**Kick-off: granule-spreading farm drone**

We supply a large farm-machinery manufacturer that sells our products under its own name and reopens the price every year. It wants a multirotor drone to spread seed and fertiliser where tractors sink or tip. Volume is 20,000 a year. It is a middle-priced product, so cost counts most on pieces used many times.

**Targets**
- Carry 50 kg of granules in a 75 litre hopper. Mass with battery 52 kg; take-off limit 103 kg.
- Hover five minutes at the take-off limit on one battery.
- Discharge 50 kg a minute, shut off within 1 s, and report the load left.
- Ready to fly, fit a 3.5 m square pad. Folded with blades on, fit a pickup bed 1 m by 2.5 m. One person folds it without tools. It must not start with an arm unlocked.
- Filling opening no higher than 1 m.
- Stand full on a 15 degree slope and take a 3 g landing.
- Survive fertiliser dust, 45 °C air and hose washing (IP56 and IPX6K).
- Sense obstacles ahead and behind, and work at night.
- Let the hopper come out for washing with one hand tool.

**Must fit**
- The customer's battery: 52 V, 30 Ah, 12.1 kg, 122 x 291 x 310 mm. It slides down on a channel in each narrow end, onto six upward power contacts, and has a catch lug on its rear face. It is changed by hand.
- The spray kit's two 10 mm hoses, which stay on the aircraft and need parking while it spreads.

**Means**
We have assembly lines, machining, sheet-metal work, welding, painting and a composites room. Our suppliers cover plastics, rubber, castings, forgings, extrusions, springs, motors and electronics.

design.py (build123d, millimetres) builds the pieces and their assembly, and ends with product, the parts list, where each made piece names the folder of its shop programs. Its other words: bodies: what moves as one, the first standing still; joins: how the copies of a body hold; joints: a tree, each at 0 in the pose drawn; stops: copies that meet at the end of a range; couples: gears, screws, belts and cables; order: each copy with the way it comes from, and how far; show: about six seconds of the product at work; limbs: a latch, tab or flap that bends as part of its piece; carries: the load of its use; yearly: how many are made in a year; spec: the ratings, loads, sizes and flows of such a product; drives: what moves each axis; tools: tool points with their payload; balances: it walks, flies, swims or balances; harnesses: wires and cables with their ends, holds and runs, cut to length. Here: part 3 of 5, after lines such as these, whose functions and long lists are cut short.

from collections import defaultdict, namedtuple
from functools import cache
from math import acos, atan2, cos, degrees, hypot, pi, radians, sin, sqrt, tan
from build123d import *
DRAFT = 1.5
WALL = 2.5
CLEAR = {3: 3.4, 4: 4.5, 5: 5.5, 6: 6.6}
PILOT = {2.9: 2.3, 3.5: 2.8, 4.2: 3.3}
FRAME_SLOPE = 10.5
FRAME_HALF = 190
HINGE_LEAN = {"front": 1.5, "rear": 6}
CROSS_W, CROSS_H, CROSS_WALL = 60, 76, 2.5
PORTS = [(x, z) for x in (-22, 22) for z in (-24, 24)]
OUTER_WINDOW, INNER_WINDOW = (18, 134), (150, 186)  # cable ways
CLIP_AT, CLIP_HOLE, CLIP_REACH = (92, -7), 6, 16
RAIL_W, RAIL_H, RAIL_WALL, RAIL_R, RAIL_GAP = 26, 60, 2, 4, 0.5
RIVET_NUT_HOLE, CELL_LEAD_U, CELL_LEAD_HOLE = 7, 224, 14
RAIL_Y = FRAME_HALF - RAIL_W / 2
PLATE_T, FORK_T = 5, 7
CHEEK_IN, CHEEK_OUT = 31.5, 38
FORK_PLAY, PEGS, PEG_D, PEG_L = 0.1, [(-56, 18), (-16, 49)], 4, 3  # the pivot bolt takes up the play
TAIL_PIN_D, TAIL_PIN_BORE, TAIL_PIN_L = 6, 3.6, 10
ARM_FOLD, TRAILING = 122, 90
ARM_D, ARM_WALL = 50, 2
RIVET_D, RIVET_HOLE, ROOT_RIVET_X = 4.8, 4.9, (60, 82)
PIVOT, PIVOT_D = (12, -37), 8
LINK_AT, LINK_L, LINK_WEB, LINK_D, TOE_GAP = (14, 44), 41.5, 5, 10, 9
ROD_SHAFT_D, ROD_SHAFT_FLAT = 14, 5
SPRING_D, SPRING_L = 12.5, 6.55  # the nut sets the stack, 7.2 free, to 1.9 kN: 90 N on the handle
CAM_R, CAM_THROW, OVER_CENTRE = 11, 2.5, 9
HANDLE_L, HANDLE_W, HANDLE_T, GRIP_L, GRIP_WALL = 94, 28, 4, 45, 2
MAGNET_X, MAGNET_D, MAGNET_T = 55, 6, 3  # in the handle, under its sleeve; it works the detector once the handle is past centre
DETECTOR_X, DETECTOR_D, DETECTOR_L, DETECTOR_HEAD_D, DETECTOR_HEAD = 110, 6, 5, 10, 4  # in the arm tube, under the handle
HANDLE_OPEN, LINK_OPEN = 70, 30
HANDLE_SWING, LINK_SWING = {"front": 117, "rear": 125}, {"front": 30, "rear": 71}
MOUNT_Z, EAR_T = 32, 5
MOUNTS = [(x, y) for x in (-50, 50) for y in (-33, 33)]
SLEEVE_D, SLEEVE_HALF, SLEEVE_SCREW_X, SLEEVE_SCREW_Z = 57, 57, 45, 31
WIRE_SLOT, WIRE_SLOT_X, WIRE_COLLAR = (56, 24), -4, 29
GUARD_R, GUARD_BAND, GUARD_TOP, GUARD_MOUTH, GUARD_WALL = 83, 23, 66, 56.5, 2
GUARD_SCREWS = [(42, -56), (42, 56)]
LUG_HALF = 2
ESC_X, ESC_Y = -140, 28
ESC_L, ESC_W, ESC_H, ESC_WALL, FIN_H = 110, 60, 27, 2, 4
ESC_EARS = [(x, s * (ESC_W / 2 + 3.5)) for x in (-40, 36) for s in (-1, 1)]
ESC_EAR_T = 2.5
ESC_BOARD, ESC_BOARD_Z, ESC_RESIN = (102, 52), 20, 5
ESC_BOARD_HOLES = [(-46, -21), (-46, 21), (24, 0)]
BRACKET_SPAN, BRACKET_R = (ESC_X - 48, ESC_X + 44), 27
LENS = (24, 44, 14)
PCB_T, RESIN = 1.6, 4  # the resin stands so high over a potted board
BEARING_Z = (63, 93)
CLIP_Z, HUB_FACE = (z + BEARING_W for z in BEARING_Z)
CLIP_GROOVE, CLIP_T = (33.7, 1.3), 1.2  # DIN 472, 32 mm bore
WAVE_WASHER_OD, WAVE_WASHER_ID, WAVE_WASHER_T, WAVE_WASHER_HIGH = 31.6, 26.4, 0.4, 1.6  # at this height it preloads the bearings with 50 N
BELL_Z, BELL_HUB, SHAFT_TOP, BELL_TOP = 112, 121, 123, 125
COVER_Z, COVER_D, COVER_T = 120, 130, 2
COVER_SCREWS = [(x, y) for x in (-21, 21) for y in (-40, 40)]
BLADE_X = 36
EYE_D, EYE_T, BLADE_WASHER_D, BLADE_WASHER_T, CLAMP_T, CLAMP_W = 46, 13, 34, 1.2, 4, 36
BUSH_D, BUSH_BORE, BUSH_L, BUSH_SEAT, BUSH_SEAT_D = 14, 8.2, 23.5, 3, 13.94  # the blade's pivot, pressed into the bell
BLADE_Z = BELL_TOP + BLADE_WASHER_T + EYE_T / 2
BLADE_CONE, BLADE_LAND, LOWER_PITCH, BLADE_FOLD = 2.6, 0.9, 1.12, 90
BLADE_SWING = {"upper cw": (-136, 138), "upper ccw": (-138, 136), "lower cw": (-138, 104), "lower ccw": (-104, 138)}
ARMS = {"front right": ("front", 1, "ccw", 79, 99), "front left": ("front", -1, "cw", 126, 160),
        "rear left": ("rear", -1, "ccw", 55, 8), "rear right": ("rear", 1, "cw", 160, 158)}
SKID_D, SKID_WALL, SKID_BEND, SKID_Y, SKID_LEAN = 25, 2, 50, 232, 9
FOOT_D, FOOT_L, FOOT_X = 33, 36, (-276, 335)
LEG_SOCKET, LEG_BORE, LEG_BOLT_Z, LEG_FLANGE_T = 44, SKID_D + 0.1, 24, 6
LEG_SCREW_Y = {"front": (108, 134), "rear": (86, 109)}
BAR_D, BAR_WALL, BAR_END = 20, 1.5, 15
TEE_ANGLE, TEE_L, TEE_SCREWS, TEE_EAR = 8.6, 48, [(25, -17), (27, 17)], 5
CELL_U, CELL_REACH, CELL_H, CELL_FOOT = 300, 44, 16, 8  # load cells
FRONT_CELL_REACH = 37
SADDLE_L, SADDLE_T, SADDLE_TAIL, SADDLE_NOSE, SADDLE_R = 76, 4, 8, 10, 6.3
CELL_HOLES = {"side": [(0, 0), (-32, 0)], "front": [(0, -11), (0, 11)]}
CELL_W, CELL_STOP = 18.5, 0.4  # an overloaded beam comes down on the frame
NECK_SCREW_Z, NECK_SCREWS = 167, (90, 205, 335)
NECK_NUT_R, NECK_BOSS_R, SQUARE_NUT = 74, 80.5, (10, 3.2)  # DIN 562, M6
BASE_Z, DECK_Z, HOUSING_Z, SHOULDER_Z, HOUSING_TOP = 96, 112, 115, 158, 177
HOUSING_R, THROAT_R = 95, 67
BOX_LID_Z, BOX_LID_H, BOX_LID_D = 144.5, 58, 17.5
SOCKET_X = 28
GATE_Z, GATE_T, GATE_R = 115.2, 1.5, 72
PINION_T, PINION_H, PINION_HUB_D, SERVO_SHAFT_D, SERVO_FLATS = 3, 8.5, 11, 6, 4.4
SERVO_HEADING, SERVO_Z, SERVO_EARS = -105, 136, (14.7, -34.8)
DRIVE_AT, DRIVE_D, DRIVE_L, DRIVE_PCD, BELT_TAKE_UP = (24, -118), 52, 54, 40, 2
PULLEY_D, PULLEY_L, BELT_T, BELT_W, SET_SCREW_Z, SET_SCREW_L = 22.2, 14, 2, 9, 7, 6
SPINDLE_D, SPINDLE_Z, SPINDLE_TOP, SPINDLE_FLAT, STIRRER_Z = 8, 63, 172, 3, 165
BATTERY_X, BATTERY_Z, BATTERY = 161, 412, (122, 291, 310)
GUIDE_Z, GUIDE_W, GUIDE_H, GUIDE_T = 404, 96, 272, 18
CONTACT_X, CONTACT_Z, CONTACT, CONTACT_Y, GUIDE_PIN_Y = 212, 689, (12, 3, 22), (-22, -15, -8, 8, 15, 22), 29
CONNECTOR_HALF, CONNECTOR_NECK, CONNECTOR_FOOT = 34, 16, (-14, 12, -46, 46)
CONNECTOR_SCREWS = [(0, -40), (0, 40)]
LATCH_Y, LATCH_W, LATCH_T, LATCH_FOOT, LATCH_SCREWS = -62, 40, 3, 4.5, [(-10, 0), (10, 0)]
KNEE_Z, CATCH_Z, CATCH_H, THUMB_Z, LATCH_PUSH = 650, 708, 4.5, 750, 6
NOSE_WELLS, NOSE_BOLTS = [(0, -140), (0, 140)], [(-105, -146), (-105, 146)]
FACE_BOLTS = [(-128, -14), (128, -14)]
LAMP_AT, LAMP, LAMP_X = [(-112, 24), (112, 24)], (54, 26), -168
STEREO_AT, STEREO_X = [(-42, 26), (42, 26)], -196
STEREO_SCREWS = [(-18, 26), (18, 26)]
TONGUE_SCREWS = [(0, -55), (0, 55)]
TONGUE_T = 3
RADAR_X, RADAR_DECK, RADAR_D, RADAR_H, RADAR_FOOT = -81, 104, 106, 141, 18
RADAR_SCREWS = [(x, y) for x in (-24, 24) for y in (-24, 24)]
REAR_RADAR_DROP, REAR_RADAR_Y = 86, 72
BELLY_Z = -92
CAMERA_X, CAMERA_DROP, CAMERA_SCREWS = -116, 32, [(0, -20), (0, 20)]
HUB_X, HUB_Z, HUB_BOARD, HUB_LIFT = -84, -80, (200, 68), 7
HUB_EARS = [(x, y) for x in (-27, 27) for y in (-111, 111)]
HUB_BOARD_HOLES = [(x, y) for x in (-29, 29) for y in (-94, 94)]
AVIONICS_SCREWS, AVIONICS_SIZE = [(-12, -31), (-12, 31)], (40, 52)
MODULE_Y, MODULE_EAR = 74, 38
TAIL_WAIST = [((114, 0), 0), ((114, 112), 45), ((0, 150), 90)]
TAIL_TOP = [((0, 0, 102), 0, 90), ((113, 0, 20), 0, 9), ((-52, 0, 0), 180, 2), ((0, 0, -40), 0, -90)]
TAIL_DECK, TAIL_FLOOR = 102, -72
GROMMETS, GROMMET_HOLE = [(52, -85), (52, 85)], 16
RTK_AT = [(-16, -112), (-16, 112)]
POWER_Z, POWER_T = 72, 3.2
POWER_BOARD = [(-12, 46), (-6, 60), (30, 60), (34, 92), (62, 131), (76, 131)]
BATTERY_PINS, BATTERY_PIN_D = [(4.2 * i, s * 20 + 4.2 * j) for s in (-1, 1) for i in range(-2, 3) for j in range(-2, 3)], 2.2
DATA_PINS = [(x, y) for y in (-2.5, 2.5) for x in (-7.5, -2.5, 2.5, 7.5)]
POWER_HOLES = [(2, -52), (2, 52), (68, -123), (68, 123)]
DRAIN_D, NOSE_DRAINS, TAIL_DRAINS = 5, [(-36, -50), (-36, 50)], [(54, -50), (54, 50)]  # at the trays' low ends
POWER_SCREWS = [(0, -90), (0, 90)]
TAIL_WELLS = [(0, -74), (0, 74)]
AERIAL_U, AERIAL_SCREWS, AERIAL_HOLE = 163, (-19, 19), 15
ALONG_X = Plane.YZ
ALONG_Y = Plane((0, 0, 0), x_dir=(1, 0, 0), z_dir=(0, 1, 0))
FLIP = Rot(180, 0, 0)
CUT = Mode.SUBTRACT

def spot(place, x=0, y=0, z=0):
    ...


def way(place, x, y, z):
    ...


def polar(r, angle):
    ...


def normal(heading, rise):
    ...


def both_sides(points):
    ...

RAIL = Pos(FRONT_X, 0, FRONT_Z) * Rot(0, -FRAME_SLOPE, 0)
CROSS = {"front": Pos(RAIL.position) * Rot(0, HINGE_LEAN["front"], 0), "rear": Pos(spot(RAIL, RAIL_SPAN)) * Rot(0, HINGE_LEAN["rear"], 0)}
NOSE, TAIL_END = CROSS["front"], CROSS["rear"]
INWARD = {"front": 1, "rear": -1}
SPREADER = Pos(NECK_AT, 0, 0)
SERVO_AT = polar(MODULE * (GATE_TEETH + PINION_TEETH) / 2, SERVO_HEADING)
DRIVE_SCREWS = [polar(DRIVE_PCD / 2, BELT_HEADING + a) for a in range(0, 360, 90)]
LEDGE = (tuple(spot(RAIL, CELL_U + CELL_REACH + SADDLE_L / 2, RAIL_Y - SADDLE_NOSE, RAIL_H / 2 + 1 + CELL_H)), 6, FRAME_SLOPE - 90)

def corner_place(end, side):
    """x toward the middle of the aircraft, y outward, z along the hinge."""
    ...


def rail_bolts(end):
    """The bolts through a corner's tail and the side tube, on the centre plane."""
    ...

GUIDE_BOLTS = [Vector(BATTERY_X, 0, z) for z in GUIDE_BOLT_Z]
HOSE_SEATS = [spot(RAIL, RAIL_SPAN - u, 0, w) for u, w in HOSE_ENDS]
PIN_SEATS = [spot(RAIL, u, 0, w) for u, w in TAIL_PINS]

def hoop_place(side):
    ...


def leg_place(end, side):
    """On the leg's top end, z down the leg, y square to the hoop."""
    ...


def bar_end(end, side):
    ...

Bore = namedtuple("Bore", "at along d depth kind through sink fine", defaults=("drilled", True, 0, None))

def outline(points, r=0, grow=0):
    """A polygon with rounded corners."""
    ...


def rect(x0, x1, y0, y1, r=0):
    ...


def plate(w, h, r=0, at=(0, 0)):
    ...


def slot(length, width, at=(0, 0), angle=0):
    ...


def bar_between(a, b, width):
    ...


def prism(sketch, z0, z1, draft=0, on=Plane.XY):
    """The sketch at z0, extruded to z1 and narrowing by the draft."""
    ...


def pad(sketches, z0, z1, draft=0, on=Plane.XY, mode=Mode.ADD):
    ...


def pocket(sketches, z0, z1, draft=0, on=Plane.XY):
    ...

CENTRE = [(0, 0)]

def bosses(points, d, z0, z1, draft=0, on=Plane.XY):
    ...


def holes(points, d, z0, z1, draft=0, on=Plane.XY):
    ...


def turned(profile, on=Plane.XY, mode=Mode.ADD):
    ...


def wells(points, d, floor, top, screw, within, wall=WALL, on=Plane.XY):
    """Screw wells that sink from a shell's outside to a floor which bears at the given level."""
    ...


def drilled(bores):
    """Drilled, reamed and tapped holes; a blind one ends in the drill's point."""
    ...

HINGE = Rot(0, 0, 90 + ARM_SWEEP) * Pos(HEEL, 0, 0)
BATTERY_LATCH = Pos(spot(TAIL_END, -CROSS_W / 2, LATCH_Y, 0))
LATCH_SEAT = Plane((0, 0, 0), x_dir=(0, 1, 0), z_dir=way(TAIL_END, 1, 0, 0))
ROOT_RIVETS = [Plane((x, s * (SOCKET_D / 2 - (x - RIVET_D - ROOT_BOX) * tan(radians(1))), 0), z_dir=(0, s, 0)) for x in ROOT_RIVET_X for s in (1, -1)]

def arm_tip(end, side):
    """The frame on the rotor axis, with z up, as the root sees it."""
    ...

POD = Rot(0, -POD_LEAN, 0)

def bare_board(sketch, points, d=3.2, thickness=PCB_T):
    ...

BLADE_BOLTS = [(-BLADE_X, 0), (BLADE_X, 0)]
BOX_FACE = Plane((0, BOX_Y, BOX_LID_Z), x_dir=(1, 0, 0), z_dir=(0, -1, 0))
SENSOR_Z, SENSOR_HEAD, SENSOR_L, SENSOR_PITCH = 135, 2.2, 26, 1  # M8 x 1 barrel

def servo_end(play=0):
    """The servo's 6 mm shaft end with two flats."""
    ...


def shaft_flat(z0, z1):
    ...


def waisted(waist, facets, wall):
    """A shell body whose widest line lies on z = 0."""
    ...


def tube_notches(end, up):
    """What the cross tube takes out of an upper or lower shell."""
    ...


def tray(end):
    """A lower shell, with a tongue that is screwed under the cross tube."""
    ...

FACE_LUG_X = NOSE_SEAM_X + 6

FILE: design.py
def radar_bracket_moulding():
    bar = [(0, REAR_RADAR_DROP)]
    with BuildPart() as bracket:
        pad(outline([(-32, 30), (32, 30), (14, REAR_RADAR_DROP), (-14, REAR_RADAR_DROP)]), 0, 12, 2)
        pocket(outline([(-24, 46), (24, 46), (12, 84), (-12, 84)], 2), 12, 3, 2)
        bosses(CENTRE, RADAR_D, 0, 14, 2)
        holes(CENTRE, RADAR_D - 6, 14, 3, 2)
        bosses(bar, BAR_D + 8.6, 0, 28, 0.5)
        holes(bar, BAR_D + 0.6, 0, 28, 0.5)
        holes(RADAR_SCREWS, CLEAR[4], 0, 3)
        holes(CENTRE, 30, 0, 3)
    return bracket.part


RADAR_BRACKET_BORES = [Bore((BAR_D / 2 + 4.2, REAR_RADAR_DROP, 20), (-1, 0, 0), 4.2, BAR_D + 8.4)]


def make_radar_bracket():
    with BuildPart() as bracket:
        add(radar_bracket_moulding())
        drilled(RADAR_BRACKET_BORES)
    return bracket.part


def tail_notches():
    return [*tube_notches("rear", 1), prism(rect(-70, -36, -CONNECTOR_HALF - 3.5, CONNECTOR_HALF + 3.5), 0, CROSS_H / 2 + CONNECTOR_NECK + 0.5, 3)]


def make_rear_cover():
    body = lambda wall: waisted(TAIL_WAIST, TAIL_TOP, wall)
    with BuildPart() as cover:
        add(body(0))
        add(body(WALL), mode=CUT)
        split(bisect_by=Plane.XY)
        add(tail_notches(), mode=CUT)
        wells(TAIL_WELLS, 10, CROSS_H / 2, TAIL_DECK + 1, 4, body(WALL / 2))
        holes(RTK_AT, 12.4, TAIL_DECK - WALL, TAIL_DECK)
    return cover.part


def make_rear_tray():
    with BuildPart() as shell:
        add(tray("rear"))
        holes(GROMMETS, GROMMET_HOLE, TAIL_FLOOR, TAIL_FLOOR + WALL)
        holes(TAIL_DRAINS, DRAIN_D, TAIL_FLOOR, TAIL_FLOOR + WALL)
    return shell.part


def make_power_carrier():
    top = POWER_Z - CROSS_H / 2
    with BuildPart() as carrier:
        pad(outline(both_sides([(-16, 104), (20, 131), (76, 131), (76, 115), (26, 115)]), 4), 0, 3)
        bosses(POWER_HOLES, 9.6, 3, top, 0.7)
        pad(plate(2.4, 232, at=(22, 0)), 3, 11, 1)
        for s in (1, -1):
            pad(bar_between((22, s * 116), (66, s * 123), 2.4), 3, 10, 1)
        holes(POWER_HOLES, PILOT[4.2], top, top - 12, 0.6)
        holes(POWER_HOLES, 5.4, 0, top - 12, 1)
        holes(POWER_SCREWS, CLEAR[4], 0, 3)
        holes(TAIL_WELLS, 16, 0, 3)
        pocket(rect(-20, CONNECTOR_FOOT[1] + 1, CONNECTOR_FOOT[2] - 0.5, CONNECTOR_FOOT[3] + 0.5, 2), 0, 3)
    return carrier.part


def make_power_board():
    with BuildPart() as board:
        add(bare_board(outline(both_sides(POWER_BOARD)), POWER_HOLES + CONNECTOR_SCREWS, 4.3, POWER_T))
        holes(BATTERY_PINS + DATA_PINS, BATTERY_PIN_D, 0, POWER_T)
    return board.part


def make_power_potting():
    """Cast in a frame over the board's soldered side; the screws stay free."""
    with BuildPart() as resin:
        pad(outline(both_sides(POWER_BOARD)), 0, RESIN)
        pocket([bar_between(a, b, 10) for a, b in zip(CONNECTOR_SCREWS, POWER_HOLES)], 0, RESIN)
        holes(POWER_HOLES[2:], 10, 0, RESIN)
    return resin.part


# ---------------------------------------------------------------- bought units

def ring(bore, outside, height):
    with BuildPart() as piece:
        with BuildSketch():
            Circle(outside / 2)
            Circle(bore / 2, mode=CUT)
        extrude(amount=height)
    return piece.part


POWER_TOP = TAIL_END * Pos(0, 0, POWER_Z + POWER_T)
GUIDE_PINS = [(0, -GUIDE_PIN_Y), (0, GUIDE_PIN_Y)]


def make_battery_connector():
    """It lies on the rear tube under the power board, and is bolted down through the board; its head floats to meet the pack."""
    head, seat, (blade_w, blade_t, blade_h) = Plane(TAIL_END.inverse() * Pos(CONTACT_X, 0, CONTACT_Z)), CROSS_H / 2, CONTACT
    with BuildPart() as connector:
        pad(rect(*CONNECTOR_FOOT, 3), seat, POWER_Z)
        pad(rect(head.origin.X, 0, -CONNECTOR_HALF, CONNECTOR_HALF), seat, seat + CONNECTOR_NECK)
        pad(rect(-10, 14, 1 - CONNECTOR_HALF, CONNECTOR_HALF - 1, 3), -22, 0, on=head)
        pad([plate(blade_w, blade_t, at=(0, y)) for y in CONTACT_Y], 0, blade_h - 2, on=head)
        pad([plate(blade_w, blade_t, at=(0, y)) for y in CONTACT_Y], blade_h - 2, blade_h, 25, head)
        bosses(CENTRE, 8, 0, 14, on=head)
        bosses(GUIDE_PINS, 6, 0, blade_h, on=head)
        bosses(GUIDE_PINS, 6, blade_h, blade_h + 5, 25, head)
        holes(CONNECTOR_SCREWS, CLEAR[4], seat, POWER_Z)
    return connector.part


def make_battery():
    t, w, h = BATTERY
    head, (blade_w, blade_t, blade_h), catch = Plane((CONTACT_X - BATTERY_X, 0, CONTACT_Z - BATTERY_Z)), CONTACT, CATCH_Z - BATTERY_Z - 0.5
    with BuildPart() as battery:
        pad(plate(t, w, 12), 0, h)
        chamfer(battery.edges().group_by(Axis.Z)[-1], 4)
        pad(outline([(-85, h - 5), (85, h - 5), (68, h + 34), (-68, h + 34)], 6), -14, 14, on=ALONG_X)
        pocket(outline([(-64, h), (64, h), (55, h + 22), (-55, h + 22)], 4), -14, 14, on=ALONG_X)
        bosses([(-30, -110)], 16, h, h + 3)
        for s in (1, -1):
            pocket(plate(43.6, 13, at=(0, s * w / 2)), 0, GUIDE_H)
            pocket(outline([(-29, 0), (29, 0), (21, 22), (-21, 22)]), s * w / 2, s * (w / 2 - 6.5), on=Plane.XZ)
            pocket([plate(70, 22, 4, (y, z)) for z in range(40, 241, 40) for y in (-90, 90)], s * t / 2, s * (t / 2 - 3), on=ALONG_X)
        pocket(rect(-11, t, -CONNECTOR_HALF - 2, CONNECTOR_HALF + 2), -h, 1, on=head)
        pocket(rect(head.origin.X - 17, t + 20, -CONNECTOR_HALF - 8, CONNECTOR_HALF + 8), 0, 20, 20)
        pocket([plate(blade_w + 1, blade_t, at=(0, y)) for y in CONTACT_Y], 0, blade_h + 2, on=head)
        holes(CENTRE, 8.2, 0, 16, on=head)
        holes(GUIDE_PINS, 6.2, 0, blade_h + 7, on=head)
        pad(outline([(t / 2, catch), (t / 2 + CATCH_H, catch), (t / 2 + CATCH_H, catch - 2), (t / 2, catch - 14)]), -LATCH_Y - 12, 12 - LATCH_Y, on=Plane.XZ)
    return battery.part


def saddle_seat(kind):
    """The middle of a saddle's top, as its load cell sees it."""
    if kind == "side":
        return Pos(CELL_REACH, 0, CELL_H)
    down = normal(*LEDGE[1:])
    height = (Vector(LEDGE[0]) - spot(NOSE, FRONT_CELL_REACH, 0, CROSS_H / 2)).dot(down) / way(NOSE, 0, 0, 1).dot(down)
    return Pos(FRONT_CELL_REACH, 0, height) * Rot(0, -FRAME_SLOPE - HINGE_LEAN["front"], 0)

def load_cell(kind):
    """A bending beam on a foot, with a tapped boss for the saddle and an overload stop."""
    points, seat = CELL_HOLES[kind], Plane(saddle_seat(kind))
    stop, frame = (CELL_REACH - 7, -1) if kind == "side" else (CROSS_W / 2 - 6, 0)
    with BuildPart() as cell:
        pad(rect(6, seat.origin.X + 9, -9, 9), 1.5, CELL_FOOT)
        pad(bar_between(*points, CELL_W), 0, CELL_FOOT)
        pad(plate(6, 18, at=(stop, 0)), frame + CELL_STOP, 1.5)
        pocket(slot(14, 2, (20, -4.75)), -10, 10, on=ALONG_Y)
        bosses(CENTRE, 12, -SADDLE_T, -SADDLE_T - 5, on=seat)
        holes(CENTRE, 5, 0, -CELL_H, on=seat)
        holes(points, CLEAR[5], 0, CELL_FOOT)
    return cell.part


def make_side_load_cell():
    return load_cell("side")


def make_front_load_cell():
    return load_cell("front")


def make_radar_base():
    with BuildPart() as base:
        turned([(0, 0), (RADAR_D / 2 - 1, 0), (RADAR_D / 2, RADAR_FOOT), (RADAR_D / 2 - 1.6, RADAR_FOOT), (RADAR_D / 2 - 1.7, RADAR_FOOT + 6), (47, RADAR_FOOT + 6),
                (47, 12), (20, 12), (20, 28), (4, 28), (4, 12), (0, 12)])
        holes(RADAR_SCREWS, 4, 0, 9)
    return base.part


def make_radar_array():
    with BuildPart() as array:
        turned([(0, 13), (3.95, 13), (3.95, 28.2), (30, 28.2), (30, 32), (0, 32)])
        pad(plate(12, 84, 2), 32, RADAR_H - 12)
    return array.part


def make_camera_yoke():
    with BuildPart() as yoke:
        pad(plate(50, 72, 10), 0, 9)
        for s in (1, -1):
            pad(slot(CAMERA_DROP + 10, 24, (0, -CAMERA_DROP / 2 - 7), 90), s * 22.3, s * 34, on=ALONG_Y)
        holes([(0, -CAMERA_DROP)], 8.1, -28, 28, on=ALONG_Y)
        holes(CAMERA_SCREWS, 3, 0, 7)
    return yoke.part


def make_camera():
    with BuildPart() as camera:
        pad(plate(34, 30, 9), -22, 22, on=ALONG_Y)
        bosses(CENTRE, 8, -27.8, 27.8, on=ALONG_Y)
        bosses(CENTRE, 18, -16, -20.5, on=ALONG_X)
        holes(CENTRE, 13, -20.5, -19, 30, ALONG_X)
    return camera.part


def make_stereo_camera():
    with BuildPart() as camera:
        pad(plate(110, 22, 5), 0, 3)
        for y, _ in STEREO_AT:
            pad(plate(24, 22, 5, (y, 0)), 3, 12)
            bosses([(y, 0)], 14, 0, -9)
            holes([(y, 0)], 10, -9, -8, 40)
        holes([(y, 0) for y, _ in STEREO_SCREWS], 3.2, 0, 3)
    return camera.part


def make_headlight():
    with BuildPart() as lamp:
        extrude(slot(*LAMP), 12)
        holes([(-13, 0), (13, 0)], 20, 12, 8, 45)
        holes([(-17, 0), (17, 0)], 3, 0, 6.5)
    return lamp.part


def module(width, length, height, ear, hole):
    """A sealed module in a screwed housing with two ears."""
    with BuildPart() as box:
        pad(plate(width, length, 5), 0, height)
        chamfer(box.edges().group_by(Axis.Z)[-1], 1.5)
        pocket(plate(width - 16, length - 18, 3), height, height - 0.8)
        holes([(s * (width / 2 - 5), t * (length / 2 - 5)) for s in (1, -1) for t in (1, -1)], 4, height, height - 2)
        pad(bar_between((0, -ear), (0, ear), 9), 0, 3)
        holes([(0, -ear), (0, ear)], hole, 0, 3)
    return box.part


def make_avionics_module():
    return module(*AVIONICS_SIZE, 18, AVIONICS_SCREWS[1][1], 3.2)


def make_radio_module():
    return module(26, 66, 22, MODULE_EAR, CLEAR[4])


def make_payload_module():
    return module(26, 66, 18, MODULE_EAR, CLEAR[4])


def make_positioning_antenna():
    with BuildPart() as antenna:
        turned([(0, -16), (6, -16), (6, 0), (21, 0), (21, 6), (19, 9), (18, 26), (15, 30), (0, 30)])
    return antenna.part


def make_radio_antenna():
    with BuildPart() as antenna:
        pad(plate(30, 64, 6), 0, 24, 5)
        turned([(0, 28), (11, 28), (11, 60), (9.5, 64), (9, 100), (6, 104), (0, 104)], on=Plane((0, 0, 12), z_dir=(0, -1, 0)))
        bosses(CENTRE, AERIAL_HOLE - 0.4, 0, -RAIL_WALL - 0.5)  # bushes the hole in the side tube
        for d, z0, z1 in ((10.4, 0, 1), (CLEAR[5], 1, 8), (10, 8, 24)):
            holes([(0, y) for y in AERIAL_SCREWS], d, z0, z1)
        holes(CENTRE, 12, -RAIL_WALL - 0.5, 14)
    return antenna.part


def make_arm_detector():
    """A potted barrel whose head lies on the arm tube; its lead stays inside the tube."""
    with BuildPart() as detector:
        bosses(CENTRE, DETECTOR_D, -DETECTOR_L, 0)
        bosses(CENTRE, DETECTOR_HEAD_D, 0, DETECTOR_HEAD)
        rims = detector.edges().filter_by(GeomType.CIRCLE).sort_by(Axis.Z)
        chamfer([rims[0], rims[-1]], 0.6)
    return detector.part


def make_empty_sensor():
    """An M8 barrel with the hexagon on which it is drawn up."""
    with BuildPart() as sensor:
        bosses(CENTRE, 8, -SENSOR_L, 0)
        chamfer(sensor.edges().filter_by(GeomType.CIRCLE), 0.6)
        pad(hexagon(10), -SENSOR_HEAD, 0)
    return sensor.part


def make_hose_coupling():
    with BuildPart() as coupling:
        turned([(0, -4.5), (2.5, -4.5), (2.5, 0), (5, 0), (5, 8), (7, 9), (7, 22), (0, 23)])
    return coupling.part


def make_gear_motor():
    r = DRIVE_D / 2
    with BuildPart() as motor:
        turned([(4.05, 0), (r, 0), (r, 20), (r - 1, 20), (r - 1, DRIVE_L - 2), (r - 3, DRIVE_L), (0, DRIVE_L), (0, 10), (4.05, 10)])
        holes(DRIVE_SCREWS, 4, 0, 9)
    return motor.part


def make_gear_motor_shaft():
    with BuildPart() as shaft:
        bosses(CENTRE, SPINDLE_D, -15, 9.9)
        shaft_flat(-15, -2)
    return shaft.part


def make_pulley():
    r, bore = PULLEY_D / 2, SPINDLE_D / 2 + 0.01  # pulleys and belt are drawn without their teeth
    with BuildPart() as pulley:
        half = [(bore, 0), (6, 0), (6, 1.2), (13, 1.2), (13, 1.8), (r, 1.8)]
        turned([*half, *((x, PULLEY_L - z) for x, z in reversed(half))])
        holes([(0, SET_SCREW_Z)], 4, 0, r + 1, on=ALONG_X)
    return pulley.part


def make_belt():
    with BuildPart() as belt:
        pad(bar_between((0, 0), DRIVE_AT, PULLEY_D + 2 * BELT_T), 0, BELT_W)
        pocket(bar_between((0, 0), DRIVE_AT, PULLEY_D), 0, BELT_W)
    return belt.part


def make_servo():
    """Output downward; z = 0 is the face of the ears that bears on the housing."""
    middle = sum(SERVO_EARS) / 2
    with BuildPart() as servo:
        pad(plate(20, 40.4, 2, (0, middle)), -10, 26.7)
        pad(plate(18, 56, 2, (0, middle)), -2.5, 0)
        bosses(CENTRE, 13, -10, -11.6)
        holes(CENTRE, SERVO_SHAFT_D + 0.1, -11.6, -5)
        holes([(0, y) for y in SERVO_EARS], 3.2, -2.5, 0)
    return servo.part


def make_servo_output():
    shoulder = GATE_Z + PINION_H + 0.2 - SERVO_Z
    with BuildPart() as output:
        bosses(CENTRE, SERVO_SHAFT_D, shoulder, -5.1)
        pad(servo_end(), shoulder, shoulder - 8)
    return output.part


def make_stirrer_pin():
    with BuildPart() as pin:
        Cylinder(2, 60)
        chamfer(pin.edges().filter_by(GeomType.CIRCLE), 0.4)
    return pin.part


def make_clamp_knob():
    with BuildPart() as knob:
        turned([(0, -15), (3, -15), (3, 0), (7, 0), (8, 16), (16, 18), (16, 30), (13, 33), (0, 33)])
        holes([polar(18, a) for a in range(0, 360, 60)], 10, 14, 33)
    return knob.part


def make_panel_socket():
    with BuildPart() as socket:
        turned([(0, -10), (6, -10), (6, 0), (9, 0), (9, 3), (5, 3), (5, 12), (0, 12)])
    return socket.part


def make_payload_plug():
    with BuildPart() as plug:
        turned([(4.88, 0), (8.5, 0), (8.5, 12), (7, 13), (7, 26), (0, 26), (0, 9), (4.88, 9)])
        bosses([(0, 19)], 12, 0, 26, 4, ALONG_X)
    return plug.part


def make_cable_clip():
    stem, barb = CLIP_HOLE / 2 - 0.05, CLIP_HOLE / 2 + 0.5
    with BuildPart() as clip:
        turned([(0, -6), (2, -6), (barb, -CROSS_WALL - 0.5), (barb, -CROSS_WALL), (stem, -CROSS_WALL), (stem, 0), (6, 0), (6, 1.5), (3, 3), (3, CLIP_REACH), (0, CLIP_REACH)])
        pocket(plate(3, 8), -6, 0)
        bosses([(0, -CLIP_REACH)], 15.5, -4, 4, on=ALONG_Y)
        holes([(0, -CLIP_REACH)], 12, -4, 4, on=ALONG_Y)
    return clip.part


def make_grommet(hole, wall):
    r = hole / 2
    with BuildPart() as grommet:
        turned([(5, -1.5), (r + 2, -1.5), (r + 2, 0), (r, 0), (r, wall), (r + 2, wall), (r + 2, wall + 1.5), (5, wall + 1.5)])
    return grommet.part


# ---------------------------------------------------------------- standard parts

def hexagon(across_flats):
    return outline([polar(across_flats / sqrt(3), a) for a in range(0, 360, 60)])


def make_cap_screw(d, length):
    head, key = {3: (5.5, 2.5), 4: (7, 3), 5: (8.5, 4), 6: (10, 5), 8: (13, 6)}[d]
    with BuildPart() as screw:
        turned([(0, -length), (0.38 * d, -length), (d / 2, 0.12 * d - length), (d / 2, 0), (head / 2, 0), (head / 2, 0.9 * d), (0.45 * head, d), (0, d)])
        pocket(hexagon(key), 0.45 * d, d)
    return screw.part


def make_countersunk_screw(d, length):
    with BuildPart() as screw:
        turned([(0, -length), (0.38 * d, -length), (d / 2, 0.12 * d - length), (d / 2, -0.62 * d), (1.12 * d, 0), (0, 0)])
        pocket(hexagon({3: 2, 5: 3}[d]), -0.43 * d, 0)
    return screw.part


def make_set_screw():
    with BuildPart() as screw:
        turned([(0, -SET_SCREW_L), (1.55, -SET_SCREW_L), (2, 0.5 - SET_SCREW_L), (2, 0), (0, 0)])
        pocket(hexagon(2), -2.3, 0)
    return screw.part


def make_tapping_screw(d, length):
    with BuildPart() as screw:
        turned([(0, -length), (0.1 * d, -length), (d / 2, 0.8 * d - length), (d / 2, 0), (0.95 * d, 0), (0.95 * d, 0.48 * d), (0.62 * d, 0.83 * d), (0, 0.83 * d)])
        pocket(plate(d, 0.22 * d) + plate(0.22 * d, d), 0.4 * d, d)
    return screw.part


def make_square_nut():
    flats, thick = SQUARE_NUT
    with BuildPart() as nut:
        extrude(plate(flats, flats), thick)
        holes(CENTRE, 6, 0, thick)
    return nut.part


def make_lock_nut(d):
    flats, body, height = {3: (5.5, 2.4, 3.9), 4: (7, 3.2, 5), 5: (8, 4.7, 6.2), 6: (10, 5.2, 7), 8: (13, 6.8, 9.2)}[d]
    with BuildPart() as nut:
        extrude(hexagon(flats), body)
        bosses(CENTRE, 0.94 * flats, body, height, 15)
        holes(CENTRE, d, 0, height)
    return nut.part


def make_thin_nut(d, flats, height):
    with BuildPart() as nut:
        extrude(hexagon(flats), height)
        holes(CENTRE, d, 0, height)
    return nut.part


def make_rivet_nut():
    with BuildPart() as nut:
        turned([(2.5, -8), (3.51, -8), (3.51, 0), (5, 0), (5, 1), (2.5, 1)])
    return nut.part


def make_blind_rivet(grip):
    """As set, with its mandrel."""
    r = RIVET_D / 2
    with BuildPart() as rivet:
        turned([(0, -grip - 4.8), (2.6, -grip - 4.8), (3.5, -grip - 1.9), (r, -grip), (r, 0), (4.75, 0), (4.75, 0.6), (3.2, 1.3), (1.5, 1.5), (1.5, 0.6), (0, 0.6)])
    return rivet.part


BLADE_GRIP = EYE_T + 2 * BLADE_WASHER_T + CLAMP_T
BLADE_SPRING = (BUSH_D + 0.3, 22, BUSH_L - BUSH_SEAT - BLADE_GRIP)  # the wave washer that gives the blade its friction is drawn flat
# thread, length, and the captive washer's diameter and thickness
BLADE_BOLT, SHAFT_SCREW = (8, 35, 24, 2), (6, 12, 18, 1.6)


def make_washer_screw(d, length, washer_d, washer_t):
    with BuildPart() as screw:
        add(make_cap_screw(d, length))
        with BuildSketch():
            Circle(washer_d / 2)
        extrude(amount=-washer_t)
    return screw.part


def make_wave_washer():
    wave = (WAVE_WASHER_HIGH - WAVE_WASHER_T) / 2
    rim = lambda d: Edge.make_spline([(*polar(d / 2, a), wave + wave * cos(radians(3 * a))) for a in range(0, 360, 10)], periodic=True)
    with BuildPart() as washer:
        extrude(Face.make_surface_from_curves(rim(WAVE_WASHER_ID), rim(WAVE_WASHER_OD)), amount=WAVE_WASHER_T, dir=(0, 0, 1))
    return washer.part


def make_magnet():
    with BuildPart() as magnet:
        bosses(CENTRE, MAGNET_D, 0, MAGNET_T)
        chamfer(magnet.edges().filter_by(GeomType.CIRCLE), 0.15)
    return magnet.part


SHAFT_SEAL_D = 8  # shaft diameter
SHAFT_SEAL_OD = 22  # outer diameter, of the housing's bore
SHAFT_SEAL_W = 7  # width
SHAFT_SEAL_DUST = 0  # dust lips: 0 for type A, 1 for type AS


def make_shaft_seal_seal():
    r, h, w = SHAFT_SEAL_D / 2, (SHAFT_SEAL_OD - SHAFT_SEAL_D) / 2, SHAFT_SEAL_W  # h is the room between shaft and housing
    ring = [(0.93, 0), (1, 0.1), (1, 0.9), (0.93, 1), (0.76, 1), (0.72, 0.95), (0.72, 0.28)]
    # the lip touches the shaft at 0.72 of the width: steep (45 deg) on the oil side, shallow (25 deg) on the air side
    lip = [(0.3, 0.28), (0.25, 0.42), (0.3, 0.56), (0.3, 0.76), (0.36, 0.8), (0.36, 0.88), (0.3, 0.95), (0.23, 0.95), (0, 0.72), (0.205, 0.28), (0.22, 0)]
    with BuildPart() as seal:
        with BuildSketch(Plane.XZ):
            with BuildLine():
                Polyline(*[(r + a * h, b * w) for a, b in ring], *[(r + a * w, b * w) for a, b in lip], close=True)
            make_face()
            with Locations((r + 0.34 * w, 0.66 * w)):
                Circle(0.07 * w)  # the garter spring, in its groove, a little to the air side of the edge
            if SHAFT_SEAL_DUST:
                with BuildLine():
                    Polyline(*[(r + a * w, b * w) for a, b in [(0.25, 0.02), (0.25, 0.2), (0, 0.1), (0, 0.04)]], close=True)
                make_face()
        revolve(axis=Axis.Z)
    return seal.part


def make_circlip():
    with BuildPart() as clip:
        add(ring(28, CLIP_GROOVE[0], CLIP_T))
        pocket(rect(0, 20, -3, 3), 0, CLIP_T)
    return clip.part


def make_tail_pin():
    """A slotted spring pin as driven in, flush with the corner's plate."""
    with BuildPart() as pin:
        bosses(CENTRE, TAIL_PIN_D + 0.04, -TAIL_PIN_L, 0)
        chamfer(pin.edges().filter_by(GeomType.CIRCLE), 0.4)
        holes(CENTRE, TAIL_PIN_BORE, -TAIL_PIN_L, 0)
        pocket(rect(0, TAIL_PIN_D, -0.4, 0.4), -TAIL_PIN_L, 0)
    return pin.part


def make_insert():
    with BuildPart() as insert:
        turned([(2, -4), (2.5, -4), (2.5, 0), (2, 0)])
    return insert.part


# ---------------------------------------------------------------- putting it together

PLACES, BODIES = defaultdict(list), defaultdict(list, frame=[])
ORDER, JOINS, JOINTS, STOPS, DRIVES = [], [], [], [], []
UP, DOWN, FORWARD, AFT = (0, 0, 1), (0, 0, -1), (-1, 0, 0), (1, 0, 0)


def xyz(v):
    return [round(c, 4) for c in v]


def named(kind, place, body="frame"):
    PLACES[kind].append(place)
    BODIES[body].append(f"{kind}-{len(PLACES[kind])}")
    return BODIES[body][-1]


def fit(steps, kind, place, out=None, travel=60, body="frame", onto=None, by=None):
    """One copy and its step; it comes from its own +z unless out says otherwise, and may be joined onto another."""
    name = named(kind, place, body)
    steps.append({"put": [name], "from": xyz(out or way(place, 0, 0, 1)), "travel": travel} if steps else {"put": [name]})
    if onto:
        JOINS.append([name, onto, by])
    return name


def fasten(steps, kind, face, points=CENTRE, body="frame", travel=15):
    """Screws or nuts whose heads bear on the face."""
    names = [named(kind, face * Pos(x, y, 0), body) for x, y in points]
    steps.append({"put": names, "from": xyz(way(face, 0, 0, 1)), "travel": travel + float(kind.partition("x")[2] or 0)})
    return names


def pour(steps, kind, place, into, body="frame"):
    resin = named(kind, place, body)
    steps.append({"put": [resin], "in_place": "poured"})
    JOINS.append([resin, into, "glue"])


def thread_lock(screws, piece):
    """Screws that spin are bonded in their threads."""
    JOINS.extend([screw, piece, "glue"] for screw in screws)


def over(place, z):
    return place * Pos(0, 0, z)


def under(place, z):
    return place * Pos(0, 0, z) * FLIP


def bring(steps, name, group, out, travel):
    steps += [{"group": name, "steps": group}, {"put": ["@" + name], "from": xyz(out), "travel": travel}]


def hinge(name, on, moves, place, **more):
    JOINTS.append({"name": name, "type": "hinge", "on": on, "moves": moves, "at": xyz(place.position), "axis": xyz(way(place, 0, 0, 1)), **more})


def unit(steps, parts, out, travel):
    """The parts of one bought unit, each as (kind, place, body), go in together."""
    names = [named(*part) for part in parts]
    steps.append({"put": names, "from": xyz(out), "travel": travel})
    return names


def flank(side, y):
    """A face along the aircraft: its x is the aircraft's on the left, its y is up and its z points outward."""
    return Location(Plane((0, side * y, 0), x_dir=(-side, 0, 0), z_dir=(0, side, 0)))


def sleeve_rail(side, points):
    sleeves = fasten(ORDER, "Crush sleeve", flank(side, FRAME_HALF - RAIL_WALL) * FLIP, [(-side * p.X, -p.Z) for p in points], travel=30)
    JOINS.extend([sleeve, f"{HANDS[side].title()} side tube-1", "press"] for sleeve in sleeves)


def bolt_rail(side, points, screw, nut_y):
    fasten(ORDER, screw, flank(side, FRAME_HALF + PLATE_T), [(-side * p.X, p.Z) for p in points])
    fasten(ORDER, "Nut M5", flank(side, nut_y) * FLIP, [(-side * p.X, -p.Z) for p in points])


HANDS = {1: "right", -1: "left"}


def seat_saddle(place):
    fit(ORDER, "Hopper saddle", place)
    fasten(ORDER, "Saddle screw", place)


def build_frame():
    def corners(end, then_screw):
        for side, hand in HANDS.items():
            place = corner_place(end, side)
            if then_screw:
                fasten(ORDER, "Screw M6x20", over(place * ALONG_Y.location, FORK_T), PORTS)
            else:
                fit(ORDER, f"{end.title()} {hand} corner", place, (0, side, 0))

    fit(ORDER, "Front tube", NOSE)
    corners("front", False)
    corners("front", True)
    for side, hand in HANDS.items():
        fit(ORDER, f"{hand.title()} side tube", RAIL * Pos(0, side * RAIL_Y, 0), way(RAIL, 1, 0, 0), 100)
        sleeve_rail(side, rail_bolts("front") + rail_bolts("rear") + GUIDE_BOLTS)
        bolt_rail(side, rail_bolts("front"), "Screw M5x40", FRAME_HALF - RAIL_W)
        for pin in fasten(ORDER, "Tail pin", flank(side, FRAME_HALF + PLATE_T), [(-side * p.X, p.Z) for p in PIN_SEATS]):
            JOINS.extend([pin, piece, "press"] for piece in (f"Front {hand} corner-1", f"{hand.title()} side tube-1"))
    corners("rear", False)
    for side in HANDS:
        bolt_rail(side, rail_bolts("rear"), "Screw M5x40", FRAME_HALF - RAIL_W)
    fit(ORDER, "Rear tube", TAIL_END, way(TAIL_END, 1, 0, 0), 120)
    corners("rear", True)
    for side, hand in HANDS.items():
        fit(ORDER, "Battery guide", flank(side, FRAME_HALF - RAIL_W) * Pos(-side * BATTERY_X, GUIDE_Z), (0, -side, 0), 40)
        bolt_rail(side, GUIDE_BOLTS, "Screw M5x45", FRAME_HALF - RAIL_W - 3)
        cell = RAIL * Pos(CELL_U, side * RAIL_Y, RAIL_H / 2)
        JOINS.extend([nut, f"{hand.title()} side tube-1", "crimp"] for nut in fasten(ORDER, "Rivet nut", cell, CELL_HOLES["side"]))
        fit(ORDER, "Side load cell", over(cell, 1))
        fasten(ORDER, "Screw M5x16", over(cell, 1 + CELL_FOOT), CELL_HOLES["side"])
        seat_saddle(over(cell, 1) * saddle_seat("side") * Rot(0, 0, 90 + 90 * side))
        fit(ORDER, "Small grommet", RAIL * Pos(CELL_LEAD_U, side * RAIL_Y, RAIL_H / 2 - RAIL_WALL), None, 15, onto=f"{hand.title()} side tube-1", by="snap")
        fasten(ORDER, "Hose coupling", flank(side, FRAME_HALF + PLATE_T), [(-side * p.X, p.Z) for p in HOSE_SEATS])
    wall = BATTERY_LATCH * LATCH_SEAT.location * FLIP
    JOINS.extend([nut, "Rear tube-1", "crimp"] for nut in fasten(ORDER, "Rivet nut", wall, LATCH_SCREWS))
    fit(ORDER, "Battery latch", BATTERY_LATCH, way(wall, 0, 0, 1), 30)
    fasten(ORDER, "Screw M5x16", over(wall, LATCH_FOOT), LATCH_SCREWS)
    fit(ORDER, "Front load cell", over(NOSE, CROSS_H / 2))
    fasten(ORDER, "Screw M5x16", over(NOSE, CROSS_H / 2 + CELL_FOOT), CELL_HOLES["front"])
    seat_saddle(over(NOSE, CROSS_H / 2) * saddle_seat("front") * Rot(0, 0, -90))
    for end, side, *_ in ARMS.values():
        wall = Plane((INWARD[end] * (CROSS_W / 2 - CROSS_WALL), side * CLIP_AT[0], CLIP_AT[1]), x_dir=UP, z_dir=(-INWARD[end], 0, 0))
        fit(ORDER, "Cable clip", CROSS[end] * wall.location, None, 70, onto=f"{end.title()} tube-1", by="snap")
        window = Plane((-INWARD[end] * CROSS_W / 2, side * sum(OUTER_WINDOW) / 2, 0), x_dir=(0, 1, 0), z_dir=wall.z_dir)
        fit(ORDER, "Window trim", CROSS[end] * window.location, None, 15, onto=f"{end.title()} tube-1", by="press")


def build_skids():
    for side, hand in HANDS.items():
        steps = []
        hoop = fit(steps, "Skid hoop", hoop_place(side))
        for x in FOOT_X:
            foot = named("Foot", hoop_place(side) * Pos(x, 0, 0) * Rot(0, 90, 0))
            steps.append({"put": [foot], "along": hoop})
            JOINS.append([foot, hoop, "press"])
        for end in CROSS:
            leg = leg_place(end, side)
            fit(steps, f"{end.title()} {hand} skid bracket", leg, way(leg, 0, 0, -1))
            for kind, turn in (("Screw M5x40", -90), ("Nut M5", 90)):
                fasten(steps, kind, over(over(leg, LEG_BOLT_Z) * Rot(turn, 0, 0), SKID_D / 2 + 4.22))
        bring(ORDER, f"{hand} skid", steps, DOWN, 80)
        for end in CROSS:
            fasten(ORDER, "Screw M6x14", under(CROSS[end], -CROSS_H / 2 - LEG_FLANGE_T), [(0, -side * y) for y in LEG_SCREW_Y[end]])
    for end in CROSS:
        tees = {}
        for side in HANDS:
            inward = Vector(0, -side, 0)
            tee = Location(Plane(bar_end(end, side), x_dir=inward, z_dir=inward.cross(way(leg_place(end, side), 0, 0, -1))))
            tees[f"Skid hoop-{1 + (side < 0)}"] = tee
        bar = fit(ORDER, f"{end.title()} crossbar", Pos(tee.position.X, 0, tee.position.Z), (-INWARD[end], 0, 0))
        for hoop, tee in tees.items():
            halves = fit(ORDER, "Tee body", tee, way(tee, 0, 0, -1), 30), fit(ORDER, "Tee cap", tee, None, 30)
            JOINS.extend([half, tube, "clamp"] for half in halves for tube in (hoop, bar))
            fasten(ORDER, "Tapping screw 4.2x16", over(tee, TEE_EAR), TEE_SCREWS)
        if end == "rear":
            steps = [{"put": [bar]}]
            fit(steps, "Radar bracket", REAR_RADAR, None, 130)
            for kind, turn in (("Screw M4x35", 90), ("Nut M4", -90)):
                fasten(steps, kind, over(REAR_RADAR * Pos(0, REAR_RADAR_DROP, 20) * Rot(0, turn, 0), BAR_D / 2 + 4.15))
            build_radar(steps, "rear", REAR_RADAR * FLIP, 3)
            at = next(k for k, step in enumerate(ORDER) if step.get("put") == [bar])
            ORDER[at:at + 1] = [{"group": "rear bar", "steps": steps}, {"put": ["@rear bar"], "from": AFT, "travel": 120}]


REAR_RADAR = flank(1, REAR_RADAR_Y) * Pos(-bar_end("rear", 1).X, bar_end("rear", 1).Z - REAR_RADAR_DROP)
FRONT_RADAR = NOSE * Pos(RADAR_X, 0, RADAR_DECK)
HUB = NOSE * Pos(HUB_X, 0, HUB_Z)
AVIONICS = HUB * Pos(AVIONICS_SCREWS[0][0], 0, HUB_LIFT + PCB_T)
GIMBAL = under(NOSE * Pos(CAMERA_X, 0, 0), BELLY_Z)
FACE = NOSE * ALONG_X.location


def build_radar(steps, end, place, floor):
    base, array = unit(steps, [("Radar base", place), ("Radar array", place, f"{end} radar")], way(place, 0, 0, 1), 40)
    fit(steps, f"{end.title()} radome", place, None, 130, onto=base, by="glue")
    fasten(steps, "Screw M4x10", under(place, -floor), RADAR_SCREWS)
    hinge(f"{end} radar scan", "frame", f"{end} radar", place)
    DRIVES.append({"joint": f"{end} radar scan", "by": [base, array], "rated": 0.02, "peak": 0.05, "speed": 5400})


def build_electronics():
    steps = []
    tray_name = fit(steps, "Nose tray", NOSE)
    # the knurled inserts are pressed in hot
    JOINS.extend([insert, tray_name, "press"] for insert in fasten(steps, "Insert", under(FACE, FACE_LUG_X), [(y, -z) for y, z in FACE_BOLTS]))
    eye = over(GIMBAL, CAMERA_DROP) * FLIP
    camera = unit(steps, [("Camera yoke", GIMBAL), ("Camera", eye, "camera")], way(GIMBAL, 0, 0, 1), 30)
    hinge("camera tilt", "frame", "camera", eye * ALONG_Y.location, range=[-90, 30])
    DRIVES.append({"joint": "camera tilt", "by": camera, "rated": 0.05, "peak": 0.1, "speed": 100})
    fasten(steps, "Screw M3x8", under(GIMBAL, -WALL), CAMERA_SCREWS)
    carrier = fit(steps, "Hub carrier", HUB, None, 90)
    fasten(steps, "Tapping screw 3.5x9.5", over(HUB, WALL), HUB_EARS)
    fit(steps, "Cable board", over(HUB, HUB_LIFT), None, 90)
    fasten(steps, "Tapping screw 2.9x9.5", over(HUB, HUB_LIFT + PCB_T), HUB_BOARD_HOLES)
    fit(steps, "Avionics module", AVIONICS, None, 90)
    fasten(steps, "Tapping screw 2.9x13", over(HUB, HUB_LIFT + PCB_T + 3), AVIONICS_SCREWS)
    pour(steps, "Hub potting", HUB, carrier)
    bring(ORDER, "nose tray", steps, way(NOSE, -1, 0, 0), 90)
    fasten(ORDER, "Screw M4x10", under(NOSE, -CROSS_H / 2 - TONGUE_T), TONGUE_SCREWS)
    for kind, side in (("Radio module", 1), ("Payload module", -1)):
        place = NOSE * Pos(0, side * MODULE_Y, CROSS_H / 2)
        fit(ORDER, kind, place)
        fasten(ORDER, "Screw M4x10", over(place, 3), [(0, -MODULE_EAR), (0, MODULE_EAR)])
    fit(ORDER, "Rear tray", TAIL_END, way(TAIL_END, 1, 0, 0), 80)
    fasten(ORDER, "Screw M4x10", under(TAIL_END, -CROSS_H / 2 - TONGUE_T), TONGUE_SCREWS)
    JOINS.extend([grommet, "Rear tray-1", "snap"] for grommet in fasten(ORDER, "Grommet", over(TAIL_END, TAIL_FLOOR), GROMMETS))
    fit(ORDER, "Power carrier", over(TAIL_END, CROSS_H / 2))
    fasten(ORDER, "Screw M4x10", over(TAIL_END, CROSS_H / 2 + 3), POWER_SCREWS)
    steps = []
    board = fit(steps, "Power board", over(TAIL_END, POWER_Z))
    fit(steps, "Battery connector", TAIL_END, way(TAIL_END, 0, 0, -1), onto=board, by="solder")
    pour(steps, "Power potting", POWER_TOP, board)
    bring(ORDER, "power board", steps, way(TAIL_END, 0, 0, 1), 40)
    fasten(ORDER, "Tapping screw 4.2x13", POWER_TOP, POWER_HOLES)
    fasten(ORDER, "Screw M4x45", POWER_TOP, CONNECTOR_SCREWS)


def build_antennas():
    for side, hand in HANDS.items():
        at, screws = spot(RAIL, AERIAL_U), [(0, y) for y in AERIAL_SCREWS]
        aerial = flank(side, FRAME_HALF) * Pos(-side * at.X, at.Z)
        JOINS.extend([nut, f"{hand.title()} side tube-1", "crimp"] for nut in fasten(ORDER, "Rivet nut", aerial, screws))
        fit(ORDER, "Radio antenna", aerial)
        fasten(ORDER, "Screw M5x16", over(aerial, 8), screws)


def build_motor(steps, name, place, spin, arm):
    group, down = [], way(place, 0, 0, -1)
    seat = fit(group, "Stator seat", place, body=arm)
    stack, _ = unit(group, [("Stator stack", place, arm), ("Stator winding", place, arm)], -down, 50)
    JOINS.append([stack, seat, "glue"])
    bearing = lambda z: unit(group, [("Motor bearing outer", over(place, z), arm), ("Motor bearing inner", over(place, z), name)], -down, 50)
    locating = bearing(BEARING_Z[0])
    JOINS.append([locating[0], seat, "press"])
    for kind, z, body in (("Circlip", CLIP_Z, arm), ("Bearing spacer", CLIP_Z + CLIP_T, arm), ("Inner spacer", CLIP_Z, name), ("Wave washer", BEARING_Z[1] - WAVE_WASHER_HIGH, arm)):
        fit(group, kind, over(place, z), body=body)
    sprung = bearing(BEARING_Z[1])
    JOINS.append([sprung[0], seat, "glue"])  # retaining compound, which cures once the wave washer has set the preload
    rotor = []
    bell = fit(rotor, "Motor bell", spin, body=name)
    magnets = fit(rotor, "Magnet ring", spin, down, 20, name, bell, "glue")
    shaft = fit(rotor, "Motor shaft", spin, None, 70, name, bell, "press")
    JOINS.extend([inner, shaft, "press"] for _, inner in (locating, sprung))
    bring(group, f"{name} bell", rotor, -down, 60)
    thread_lock(fasten(group, "Shaft screw", under(spin, BEARING_Z[0] - SHAFT_SCREW[3]), body=name), shaft)
    bring(steps, f"{name} motor", group, -down, 40)
    fasten(steps, "Screw M4x14", over(place, MOUNT_Z + EAR_T), MOUNTS, arm)
    hinge(f"{name} spin", arm, name, over(place, BLADE_Z))
    DRIVES.append({"joint": f"{name} spin", "by": [stack, magnets], "rated": 10, "peak": 19, "speed": 12600})


def build_rotor(name, spin, level, sense):
    bell = next(copy for copy in BODIES[name] if copy.startswith("Motor bell"))
    for k, turn in enumerate((0, 180)):
        pivot = spin * Rot(0, 0, turn) * Pos(BLADE_X, 0, BLADE_Z)
        fit(ORDER, "Blade bush", over(pivot, BELL_TOP - BUSH_SEAT - BLADE_Z), None, 20, name, bell, "press")
        washer = fit(ORDER, "Blade washer", under(pivot, -EYE_T / 2), way(spin, 0, 0, 1), 20, name)
        leaf = fit(ORDER, f"{level.title()} blade {sense}", pivot if level == "upper" else pivot * FLIP, way(spin, 0, 0, 1), 30, f"{name} blade {k + 1}")
        fit(ORDER, "Blade washer", over(pivot, EYE_T / 2), None, 20, name)
        hinge(f"{name} blade {k + 1} fold", name, f"{name} blade {k + 1}", pivot, range=BLADE_SWING[f"{level} {sense}"], holds_by=[washer, leaf])
    fit(ORDER, "Blade clamp", over(spin, BELL_TOP + BLADE_GRIP - CLAMP_T), None, 20, name)
    fasten(ORDER, "Blade spring", over(spin, BELL_TOP + BLADE_GRIP), BLADE_BOLTS, name)
    thread_lock(fasten(ORDER, "Blade bolt", over(spin, BELL_TOP - BUSH_SEAT + BUSH_L + BLADE_BOLT[3]), BLADE_BOLTS, name, 45), bell)


def arm_places(arm):
    """The hinge's frame, and the frame at the arm's tip with z up."""
    end, side = ARMS[arm][:2]
    root = corner_place(end, side) * HINGE
    return root, root * arm_tip(end, side)


def rotors(arm):
    """Each motor of a pod: its level, sense, fixed frame and turning frame."""
    _, _, sense, upper, lower = ARMS[arm]
    pod = arm_places(arm)[1] * POD
    heading = degrees(atan2(way(pod, 1, 0, 0).Y, way(pod, 1, 0, 0).X))
    return [("upper", sense, pod, pod * Rot(0, 0, upper - heading)), ("lower", "cw" if sense == "ccw" else "ccw", pod * FLIP, pod * Rot(0, 0, lower - heading) * FLIP)]


def parked(arm, heading):
    """Both rotors of an arm with their blades folded together, pointing so many degrees off the arm."""
    pose = {}
    for level, _, place, spin in rotors(arm):
        now, rotor = way(place.inverse() * spin, 1, 0, 0), f"{arm} {level} rotor"
        pose[f"{rotor} spin"] = round((heading if level == "upper" else -heading) - BLADE_FOLD - degrees(atan2(now.Y, now.X))) % 360
        pose[f"{rotor} blade 1 fold"], pose[f"{rotor} blade 2 fold"] = BLADE_FOLD, -BLADE_FOLD
    return pose


def before_folding(end, hand):
    """Blades are folded and latches opened; the rear arm folds first, over the front one."""
    unlatched = lambda arm: {f"{arm} latch": HANDLE_OPEN, f"{arm} link": LINK_OPEN}
    front, rear = f"front {hand}", f"rear {hand}"
    pose = parked(front, 0) | parked(rear, -TRAILING * ARMS[rear][1] * (end == "rear")) | unlatched(rear)
    return pose | ({f"{rear} fold": ARM_FOLD} | unlatched(front) if end == "front" else {})


def controller_place(tip, turn):
    return tip * Pos(ESC_X, 0, 0) * Rot(turn, 0, 0) * Pos(0, 0, ESC_Y)

def build_arm(name):
    end, side = ARMS[name][:2]
    root, tip = arm_places(name)
    arm, along, pod, steps = f"{name} arm", way(tip, 1, 0, 0), tip * POD, []
    fork, fork_name = corner_place(end, side), f"{name.capitalize()} corner-1"
    root_name = fit(steps, "Arm root", root, body=arm)
    tube = fit(steps, f"{name.capitalize()} arm tube", tip, along, 70, arm, root_name, "glue")
    for rivet in ROOT_RIVETS:
        fit(steps, "Root rivet", root * rivet.location, None, 15, arm, tube, "stake")
    fit(steps, "Arm detector", root * Pos(DETECTOR_X, ARM_D / 2) * ALONG_Y.location, None, 15, arm, tube, "glue")
    fit(steps, "Controller bracket", tip, along, 260, arm, tube, "glue")
    fit(steps, "Motor base", tip, along, 130, arm, tube, "glue")
    for face in (tip, tip * FLIP):
        fit(steps, "Bracket rivet", face * Pos(ESC_X, 0, BRACKET_R), None, 15, arm, tube, "stake")
        fasten(steps, "Screw M4x10", over(face, SLEEVE_SCREW_Z), [(SLEEVE_SCREW_X, 0)], arm)
        fit(steps, "Slot grommet", face * Pos(WIRE_SLOT_X, WIRE_COLLAR) * ALONG_Y.location, None, 20, arm, tube, "press")
    fit(steps, "Tube plug", over(tip * ALONG_X.location, SLEEVE_HALF), None, 20, arm, tube, "press")
    for level, turn in (("upper", -90), ("lower", 90)):
        place, group = controller_place(tip, turn), []
        case = fit(group, "Controller case", place, body=arm)
        fit(group, "Thermal pad", place, way(place, 0, 0, -1), 30, arm, case, "glue")
        fit(group, "Controller board", under(place, ESC_BOARD_Z), None, 30, arm)
        fasten(group, "Screw M3x6", under(place, ESC_BOARD_Z - PCB_T), ESC_BOARD_HOLES, arm)
        lens = place * Pos(-ESC_L / 2, 0, 0) * Rot(0, DRAFT - 90, 0) * Pos(LENS[0] / 2, 0, 0)
        fit(group, "Red lens" if end == "front" else "Green lens", lens, None, 10, arm, case, "glue")
        pour(group, "Controller potting", place, case, arm)
        bring(steps, f"{name} {level} controller", group, way(place, 0, 0, 1), 30)
        fasten(steps, "Screw M3x6", over(place, ESC_EAR_T), ESC_EARS, arm)
    for level, _, place, spin in rotors(name):
        build_motor(steps, f"{name} {level} rotor", place, spin, arm)
    for kind, s in (("Opposite friction plate", 1), ("Friction plate", -1)):
        shim = named(kind, over(fork, s * CHEEK_IN))
        ORDER.append({"put": [shim], "path": [xyz(way(fork, 0, 0, -4 * s * PEG_L)), xyz(way(fork, 0, 70, 0))]})
        JOINS.append([shim, fork_name, "press"])
    bring(ORDER, arm, steps, along, 80)
    fasten(ORDER, "Pivot bolt", over(top := root * Pos(*PIVOT) * (Pos() if side * INWARD[end] > 0 else FLIP), CHEEK_OUT), travel=105)
    fasten(ORDER, "Nut M8", under(top, -CHEEK_OUT))
    link, lever, steps = root * Pos(*LINK_AT), root * Pos(*LINK_AT) * Pos(LINK_L, 0) * Rot(0, 0, -OVER_CENTRE), []
    handle = fit(steps, "Latch handle", lever, body=f"{name} handle")
    fit(steps, "Magnet", lever * Pos(MAGNET_X, -MAGNET_T / 2) * ALONG_Y.location, None, 10, f"{name} handle", handle, "glue")
    sleeve = fit(steps, "Latch sleeve", lever * Pos(HANDLE_L - GRIP_L, 0), way(lever, 1, 0, 0), 50, f"{name} handle", handle, "press")
    upright = Pos() if side * INWARD[end] > 0 else FLIP
    rod_shaft = fit(steps, "Rod shaft", link * Pos(LINK_L, 0), None, 35, f"{name} link")
    seat = over(link * ALONG_X.location, LINK_L + ROD_SHAFT_FLAT)
    for kind, place in (("Latch springs", seat), ("Nut M6", over(seat, SPRING_L))):
        fit(steps, kind, place, way(link, 0, 1, 0), 25, f"{name} link")
    fit(steps, "Latch link", link, -along, 40, f"{name} link", rod_shaft, "linked")  # the shaft slides on the rod by the springs' travel
    bring(ORDER, f"{name} latch", steps, way(root, *normal(55, 0)), 60)
    fasten(ORDER, "Link bolt", over(link * upright, CHEEK_OUT), travel=100)
    fasten(ORDER, "Nut M5", under(link * upright, -CHEEK_OUT))
    hinge(f"{name} link", "frame", f"{name} link", link, range=[0, LINK_SWING[end]], after={f"{name} latch": HANDLE_OPEN}, holds_by="hand")
    hinge(f"{name} latch", f"{name} link", f"{name} handle", lever, range=[0, HANDLE_SWING[end]], holds_by=[handle, root_name])
    hinge(f"{name} fold", "frame", arm, root * Pos(*PIVOT) * FLIP, range=[0, ARM_FOLD], after=before_folding(end, HANDS[side]), holds_by=[shim, root_name])
    STOPS.extend([{"joint": f"{name} fold", "at": 0, "between": [root_name, fork_name]}, {"joint": f"{name} latch", "at": 0, "between": [sleeve, tube]}])


def close_pod(name):
    arm, pod = f"{name} arm", arm_places(name)[1] * POD
    for _, _, place, _ in rotors(name):
        fit(ORDER, "Pod guard", place, None, 135, arm)
    fasten(ORDER, "Screw M3x12", over(pod, LUG_HALF + GUARD_WALL), GUARD_SCREWS, arm)
    fasten(ORDER, "Nut M3", under(pod, -LUG_HALF - GUARD_WALL), GUARD_SCREWS, arm)
    for level, _, _, spin in rotors(name):
        fit(ORDER, "Motor cover", spin, None, 20, f"{name} {level} rotor")
        fasten(ORDER, "Countersunk screw", over(spin, COVER_Z + COVER_T), COVER_SCREWS, f"{name} {level} rotor")


def close_body():
    steps = []
    fit(steps, "Nose shell", NOSE)
    build_radar(steps, "front", FRONT_RADAR, WALL)
    bring(ORDER, "nose shell", steps, way(NOSE, 0, 0, 1), 90)
    fasten(ORDER, "Screw M4x10", over(NOSE, CROSS_H / 2 + WALL), NOSE_WELLS)
    fasten(ORDER, "Screw M4x10", over(NOSE, WALL), NOSE_BOLTS)
    fasten(ORDER, "Nut M4", under(NOSE, -WALL), NOSE_BOLTS)
    steps = []
    fit(steps, "Front cover", NOSE)
    for at in LAMP_AT:
        lamp = under(FACE * Pos(*at), LAMP_X)
        fit(steps, "Headlight", lamp)
        fasten(steps, "Screw M3x8", under(lamp, -WALL), [(-17, 0), (17, 0)])
    fit(steps, "Stereo camera", FACE * Pos(0, STEREO_AT[0][1], STEREO_X))
    fasten(steps, "Tapping screw 2.9x9.5", over(FACE, STEREO_X + 3), STEREO_SCREWS)
    bring(ORDER, "front cover", steps, way(NOSE, -1, 0, 0), 50)
    fasten(ORDER, "Screw M4x10", under(FACE, FACE_LUG_X - WALL), [(y, -z) for y, z in FACE_BOLTS], travel=70)
    steps = []
    fit(steps, "Rear cover", TAIL_END)
    for at in RTK_AT:
        fit(steps, "Positioning antenna", TAIL_END * Pos(*at, TAIL_DECK))
    fasten(steps, "Panel nut", under(TAIL_END, TAIL_DECK - WALL), RTK_AT)
    bring(ORDER, "rear cover", steps, way(TAIL_END, 0, 0, 1), 110)
    fasten(ORDER, "Screw M4x10", over(TAIL_END, CROSS_H / 2 + WALL), TAIL_WELLS)


DRIVE = SPREADER * Pos(*DRIVE_AT, HOUSING_Z)
SERVO = SPREADER * Pos(*SERVO_AT, SERVO_Z)
DRIVE_LID = SPREADER * BOX_FACE.location
PAYLOAD_SOCKET = DRIVE_LID * Pos(SOCKET_X, 0, BOX_LID_D)
EMPTY_SENSOR = SPREADER * Pos(0, 3 - THROAT_R, SENSOR_Z) * ALONG_Y.location


def neck_screw(heading):
    return SPREADER * Rot(0, 0, heading) * Pos(0, 0, NECK_SCREW_Z) * Rot(0, 90, 0)
